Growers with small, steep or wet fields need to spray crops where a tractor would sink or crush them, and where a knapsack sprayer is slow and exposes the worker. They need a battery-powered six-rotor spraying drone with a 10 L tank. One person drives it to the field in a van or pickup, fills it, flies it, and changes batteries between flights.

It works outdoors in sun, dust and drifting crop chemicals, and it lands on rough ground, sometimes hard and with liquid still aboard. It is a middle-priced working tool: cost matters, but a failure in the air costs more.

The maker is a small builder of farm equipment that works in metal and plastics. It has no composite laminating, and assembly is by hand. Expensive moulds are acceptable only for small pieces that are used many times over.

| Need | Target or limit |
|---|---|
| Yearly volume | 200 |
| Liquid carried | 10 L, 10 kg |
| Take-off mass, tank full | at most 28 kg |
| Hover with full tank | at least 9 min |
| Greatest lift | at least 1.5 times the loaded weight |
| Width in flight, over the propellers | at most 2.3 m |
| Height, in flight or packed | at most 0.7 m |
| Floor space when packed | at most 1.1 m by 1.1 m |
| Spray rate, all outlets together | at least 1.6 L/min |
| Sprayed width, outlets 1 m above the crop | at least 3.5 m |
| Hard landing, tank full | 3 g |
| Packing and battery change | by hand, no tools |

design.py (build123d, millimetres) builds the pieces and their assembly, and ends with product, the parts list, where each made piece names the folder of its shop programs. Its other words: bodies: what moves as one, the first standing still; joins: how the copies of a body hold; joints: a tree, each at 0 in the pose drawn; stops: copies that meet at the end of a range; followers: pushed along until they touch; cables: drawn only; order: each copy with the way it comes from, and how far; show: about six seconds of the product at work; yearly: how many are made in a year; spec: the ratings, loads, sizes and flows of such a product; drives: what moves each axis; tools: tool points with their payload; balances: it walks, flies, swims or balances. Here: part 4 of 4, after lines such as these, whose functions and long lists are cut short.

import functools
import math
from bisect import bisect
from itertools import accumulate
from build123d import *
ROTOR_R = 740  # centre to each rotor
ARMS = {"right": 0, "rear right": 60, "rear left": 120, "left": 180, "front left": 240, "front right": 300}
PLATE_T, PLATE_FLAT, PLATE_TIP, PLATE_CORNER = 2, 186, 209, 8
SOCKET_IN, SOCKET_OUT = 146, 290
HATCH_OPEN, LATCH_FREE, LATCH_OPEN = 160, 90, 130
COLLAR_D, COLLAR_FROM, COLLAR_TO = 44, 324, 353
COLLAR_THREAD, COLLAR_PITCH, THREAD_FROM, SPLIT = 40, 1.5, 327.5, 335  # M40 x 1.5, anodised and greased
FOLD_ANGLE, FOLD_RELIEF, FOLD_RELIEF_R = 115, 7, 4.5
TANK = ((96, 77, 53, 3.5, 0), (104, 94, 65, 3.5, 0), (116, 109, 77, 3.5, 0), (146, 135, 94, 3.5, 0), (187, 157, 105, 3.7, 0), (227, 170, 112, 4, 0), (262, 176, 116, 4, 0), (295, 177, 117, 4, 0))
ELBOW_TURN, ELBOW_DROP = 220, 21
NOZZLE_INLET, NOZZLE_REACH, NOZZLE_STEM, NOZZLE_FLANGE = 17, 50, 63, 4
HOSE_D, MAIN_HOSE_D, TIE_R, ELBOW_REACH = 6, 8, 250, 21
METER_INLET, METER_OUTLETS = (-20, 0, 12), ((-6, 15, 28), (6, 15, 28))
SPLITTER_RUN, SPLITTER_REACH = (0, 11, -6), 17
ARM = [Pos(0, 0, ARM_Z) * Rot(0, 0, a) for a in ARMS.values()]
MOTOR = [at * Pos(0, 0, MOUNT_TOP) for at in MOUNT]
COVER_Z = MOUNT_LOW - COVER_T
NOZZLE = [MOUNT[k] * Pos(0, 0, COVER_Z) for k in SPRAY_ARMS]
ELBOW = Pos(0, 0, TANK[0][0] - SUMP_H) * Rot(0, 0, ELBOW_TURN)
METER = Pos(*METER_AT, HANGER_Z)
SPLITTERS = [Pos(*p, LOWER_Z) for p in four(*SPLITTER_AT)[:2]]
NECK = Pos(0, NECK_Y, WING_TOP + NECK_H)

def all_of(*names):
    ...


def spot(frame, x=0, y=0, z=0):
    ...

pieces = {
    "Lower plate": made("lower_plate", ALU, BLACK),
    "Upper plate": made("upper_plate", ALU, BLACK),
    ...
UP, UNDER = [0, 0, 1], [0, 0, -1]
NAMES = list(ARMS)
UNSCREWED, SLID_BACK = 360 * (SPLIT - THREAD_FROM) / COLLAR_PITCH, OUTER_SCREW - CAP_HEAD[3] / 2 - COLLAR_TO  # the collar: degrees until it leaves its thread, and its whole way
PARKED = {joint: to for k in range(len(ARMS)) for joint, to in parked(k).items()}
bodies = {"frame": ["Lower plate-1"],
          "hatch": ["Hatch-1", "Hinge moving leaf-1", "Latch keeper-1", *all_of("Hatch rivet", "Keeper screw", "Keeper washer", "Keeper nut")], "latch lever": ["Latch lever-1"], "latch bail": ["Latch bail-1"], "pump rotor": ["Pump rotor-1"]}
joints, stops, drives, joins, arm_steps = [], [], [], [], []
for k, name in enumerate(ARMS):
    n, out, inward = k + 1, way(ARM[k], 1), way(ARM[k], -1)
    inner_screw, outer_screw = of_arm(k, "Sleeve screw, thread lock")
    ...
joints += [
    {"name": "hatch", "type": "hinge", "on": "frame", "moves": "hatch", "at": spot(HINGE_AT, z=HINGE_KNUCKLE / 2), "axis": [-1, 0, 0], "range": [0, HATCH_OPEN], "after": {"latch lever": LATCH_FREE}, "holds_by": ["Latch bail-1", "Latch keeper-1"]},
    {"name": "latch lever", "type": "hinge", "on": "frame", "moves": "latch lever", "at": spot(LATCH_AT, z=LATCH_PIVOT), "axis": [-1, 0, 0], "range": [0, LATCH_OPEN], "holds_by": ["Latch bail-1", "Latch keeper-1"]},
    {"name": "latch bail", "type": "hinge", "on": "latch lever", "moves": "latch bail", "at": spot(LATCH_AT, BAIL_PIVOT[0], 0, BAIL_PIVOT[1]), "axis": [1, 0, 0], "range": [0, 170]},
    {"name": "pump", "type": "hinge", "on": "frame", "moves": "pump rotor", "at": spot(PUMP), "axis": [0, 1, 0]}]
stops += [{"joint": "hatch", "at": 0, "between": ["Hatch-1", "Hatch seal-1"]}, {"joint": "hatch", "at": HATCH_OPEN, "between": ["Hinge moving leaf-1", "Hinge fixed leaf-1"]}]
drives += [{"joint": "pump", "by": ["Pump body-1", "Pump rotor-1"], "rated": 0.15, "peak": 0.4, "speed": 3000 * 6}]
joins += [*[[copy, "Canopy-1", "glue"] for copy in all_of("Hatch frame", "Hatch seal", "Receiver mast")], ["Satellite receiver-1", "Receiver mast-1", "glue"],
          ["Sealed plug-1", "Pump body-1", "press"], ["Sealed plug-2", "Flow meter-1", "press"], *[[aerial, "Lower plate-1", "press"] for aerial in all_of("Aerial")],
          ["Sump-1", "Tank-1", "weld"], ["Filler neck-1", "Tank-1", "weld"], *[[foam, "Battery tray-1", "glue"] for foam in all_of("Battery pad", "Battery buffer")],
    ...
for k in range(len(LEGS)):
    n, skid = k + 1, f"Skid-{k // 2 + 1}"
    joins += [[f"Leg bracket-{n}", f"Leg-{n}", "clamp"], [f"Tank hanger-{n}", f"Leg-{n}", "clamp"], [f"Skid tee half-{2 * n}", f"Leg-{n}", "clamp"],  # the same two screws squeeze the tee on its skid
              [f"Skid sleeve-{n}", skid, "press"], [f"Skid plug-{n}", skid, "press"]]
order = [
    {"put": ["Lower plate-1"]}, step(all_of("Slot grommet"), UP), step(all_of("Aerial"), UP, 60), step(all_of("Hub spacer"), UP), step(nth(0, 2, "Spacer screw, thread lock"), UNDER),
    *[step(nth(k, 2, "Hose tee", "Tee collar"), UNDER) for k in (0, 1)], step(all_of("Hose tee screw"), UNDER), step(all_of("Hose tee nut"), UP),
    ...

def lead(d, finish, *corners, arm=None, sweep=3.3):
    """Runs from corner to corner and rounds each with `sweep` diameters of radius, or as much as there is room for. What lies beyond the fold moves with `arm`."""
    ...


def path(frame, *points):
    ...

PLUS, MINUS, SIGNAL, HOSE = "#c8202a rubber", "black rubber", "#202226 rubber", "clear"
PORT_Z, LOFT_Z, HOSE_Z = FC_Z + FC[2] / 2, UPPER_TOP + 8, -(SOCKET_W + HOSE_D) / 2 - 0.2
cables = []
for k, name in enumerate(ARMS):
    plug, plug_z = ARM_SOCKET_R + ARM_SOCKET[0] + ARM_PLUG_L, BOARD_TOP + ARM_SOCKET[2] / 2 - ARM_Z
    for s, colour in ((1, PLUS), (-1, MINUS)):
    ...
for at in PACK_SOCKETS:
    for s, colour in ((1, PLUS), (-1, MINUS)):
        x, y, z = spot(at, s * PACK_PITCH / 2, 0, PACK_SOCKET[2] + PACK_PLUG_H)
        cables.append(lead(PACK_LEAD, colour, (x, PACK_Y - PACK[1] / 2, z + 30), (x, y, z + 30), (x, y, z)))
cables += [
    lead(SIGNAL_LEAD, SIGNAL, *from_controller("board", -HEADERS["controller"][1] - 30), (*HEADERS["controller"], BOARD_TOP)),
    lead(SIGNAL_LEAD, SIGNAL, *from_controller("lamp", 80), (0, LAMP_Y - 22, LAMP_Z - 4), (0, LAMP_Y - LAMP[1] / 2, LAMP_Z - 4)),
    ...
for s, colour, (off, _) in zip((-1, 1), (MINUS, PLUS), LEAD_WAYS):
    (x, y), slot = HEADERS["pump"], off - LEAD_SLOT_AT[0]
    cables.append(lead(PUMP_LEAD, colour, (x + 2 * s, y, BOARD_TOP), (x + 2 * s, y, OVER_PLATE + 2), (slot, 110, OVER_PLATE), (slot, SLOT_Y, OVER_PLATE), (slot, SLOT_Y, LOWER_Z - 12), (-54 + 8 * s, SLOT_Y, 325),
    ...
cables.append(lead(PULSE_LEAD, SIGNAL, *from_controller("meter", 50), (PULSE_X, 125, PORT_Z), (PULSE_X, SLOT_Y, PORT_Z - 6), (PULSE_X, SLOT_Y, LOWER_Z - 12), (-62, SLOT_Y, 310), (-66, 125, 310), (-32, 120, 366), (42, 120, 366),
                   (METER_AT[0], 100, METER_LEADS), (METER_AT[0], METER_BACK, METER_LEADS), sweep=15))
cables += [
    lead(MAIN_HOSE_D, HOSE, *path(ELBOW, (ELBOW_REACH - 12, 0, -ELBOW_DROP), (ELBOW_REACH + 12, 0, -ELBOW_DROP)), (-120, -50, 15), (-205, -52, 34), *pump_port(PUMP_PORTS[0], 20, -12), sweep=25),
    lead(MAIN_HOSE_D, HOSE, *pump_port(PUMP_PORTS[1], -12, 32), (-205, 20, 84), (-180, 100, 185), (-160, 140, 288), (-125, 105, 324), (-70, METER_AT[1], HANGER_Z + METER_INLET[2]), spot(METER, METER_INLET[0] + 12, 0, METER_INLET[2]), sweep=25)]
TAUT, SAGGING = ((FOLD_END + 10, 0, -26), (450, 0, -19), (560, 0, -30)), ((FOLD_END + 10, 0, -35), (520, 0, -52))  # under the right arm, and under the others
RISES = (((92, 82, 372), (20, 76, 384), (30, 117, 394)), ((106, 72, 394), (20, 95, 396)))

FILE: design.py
for s, tee, outlet, rise, (side, rear) in zip((1, -1), SPLITTERS, METER_OUTLETS[::-1], RISES, ((0, 1), (3, 2))):
    run = lambda x=0, y=0, z=0: spot(tee * Pos(SPLITTER_RUN), s * x, y, z)
    cables.append(lead(HOSE_D, HOSE, *path(METER * Pos(outlet), (0, -10, 0), (0, 25, 0)), *rise, run(-SPLITTER_REACH - 22), run(-7), sweep=8))
    for k, start in ((side, [run(7), run(85), *path(ARM[side], (PLATE_TIP - 1, 0, HOSE_Z))]), (rear, [run(0, 7), run(0, SPLITTER_REACH + 12), run(4, 57, -4), *path(ARM[rear], (PLATE_TIP + 21, 0, HOSE_Z))])):
        hose = lead(HOSE_D, HOSE, *start, *path(ARM[k], (SOCKET_OUT + 5, 0, HOSE_Z), (COLLAR_FROM - 4, 0, -(COLLAR_D + HOSE_D) / 2 - 1)), sweep=4)
        span = lead(HOSE_D, HOSE, *path(ARM[k], *(SAGGING if k else TAUT), (ROTOR_R - 90, 0, COVER_Z - NOZZLE_INLET), (ROTOR_R - NOZZLE_REACH + 6, 0, COVER_Z - NOZZLE_INLET)), arm=NAMES[k], sweep=100)
        cables.append({**hose, "through": hose["through"] + span["through"]})

product = {
    "name": "Six-rotor 10 L crop-spraying drone (hexacopter)",
    "yearly": 200,
    "pieces": pieces,
    "bodies": bodies,
    "joins": joins,
    "joints": joints,
    "stops": stops,
    "followers": [{"joint": "latch bail", "between": ["Latch bail-1", "Latch keeper-1", *all_of("Keeper screw"), "Hatch-1", "Hatch frame-1", "Canopy-1"], "toward": -1}],
    "drives": drives,
    "tools": [{"on": "Tank-1", "at": [0, 0, 210], "payload_kg": 10}],
    "balances": True,  # it flies
    "cables": cables,
    "order": order,
    "show": [{"move": {**{joint: 1440 + to for joint, to in PARKED.items() if joint.endswith("rotor")}, "pump": 1440}, "seconds": 2.8, "steady": True},
             {"move": {f"{name} collar.{move}": to for name in ARMS for move, to in (("turn", UNSCREWED), ("slide", SPLIT - THREAD_FROM))}, "seconds": 0.7},
             {"move": {joint: to for joint, to in PARKED.items() if not joint.endswith("rotor")}, "seconds": 0.7},
             {"move": {**{f"{name} fold": FOLD_ANGLE for name in ARMS}, "latch lever": LATCH_FREE}, "seconds": 1.5}, {"move": {"hatch": HATCH_OPEN}, "seconds": 0.7}],
    "spec": {"grams": 15000,  # an estimate: 25 kg at take-off less 10 of liquid
             "volts": 44.4, "watts": 3200, "run_hours": 0.17,
             "loads": [{"on": "Motor base-1", "newtons": 100, "way": UP, "at": spot(MOTOR[0])},  # a rotor's full thrust
                       {"on": "Tank-1", "newtons": 300, "way": UNDER, "at": [0, 0, TANK[0][0]]}],  # the liquid in a landing at 3 g
             # the two ends of the liquid's way; hoses, pump and meter lie between them
             "flows": [{"of": "water", "bar": 0, "in": spot(NECK, z=-5), "out": spot(ELBOW, ELBOW_REACH - 3, 0, -ELBOW_DROP), "bore": 2},  # through the strainer's windows
                       {"of": "water", "bar": 4.5, "in": spot(NOZZLE[0], 3 - NOZZLE_REACH, 0, -NOZZLE_INLET), "out": spot(NOZZLE[0], z=-NOZZLE_STEM - 24), "bore": 1}]},
}
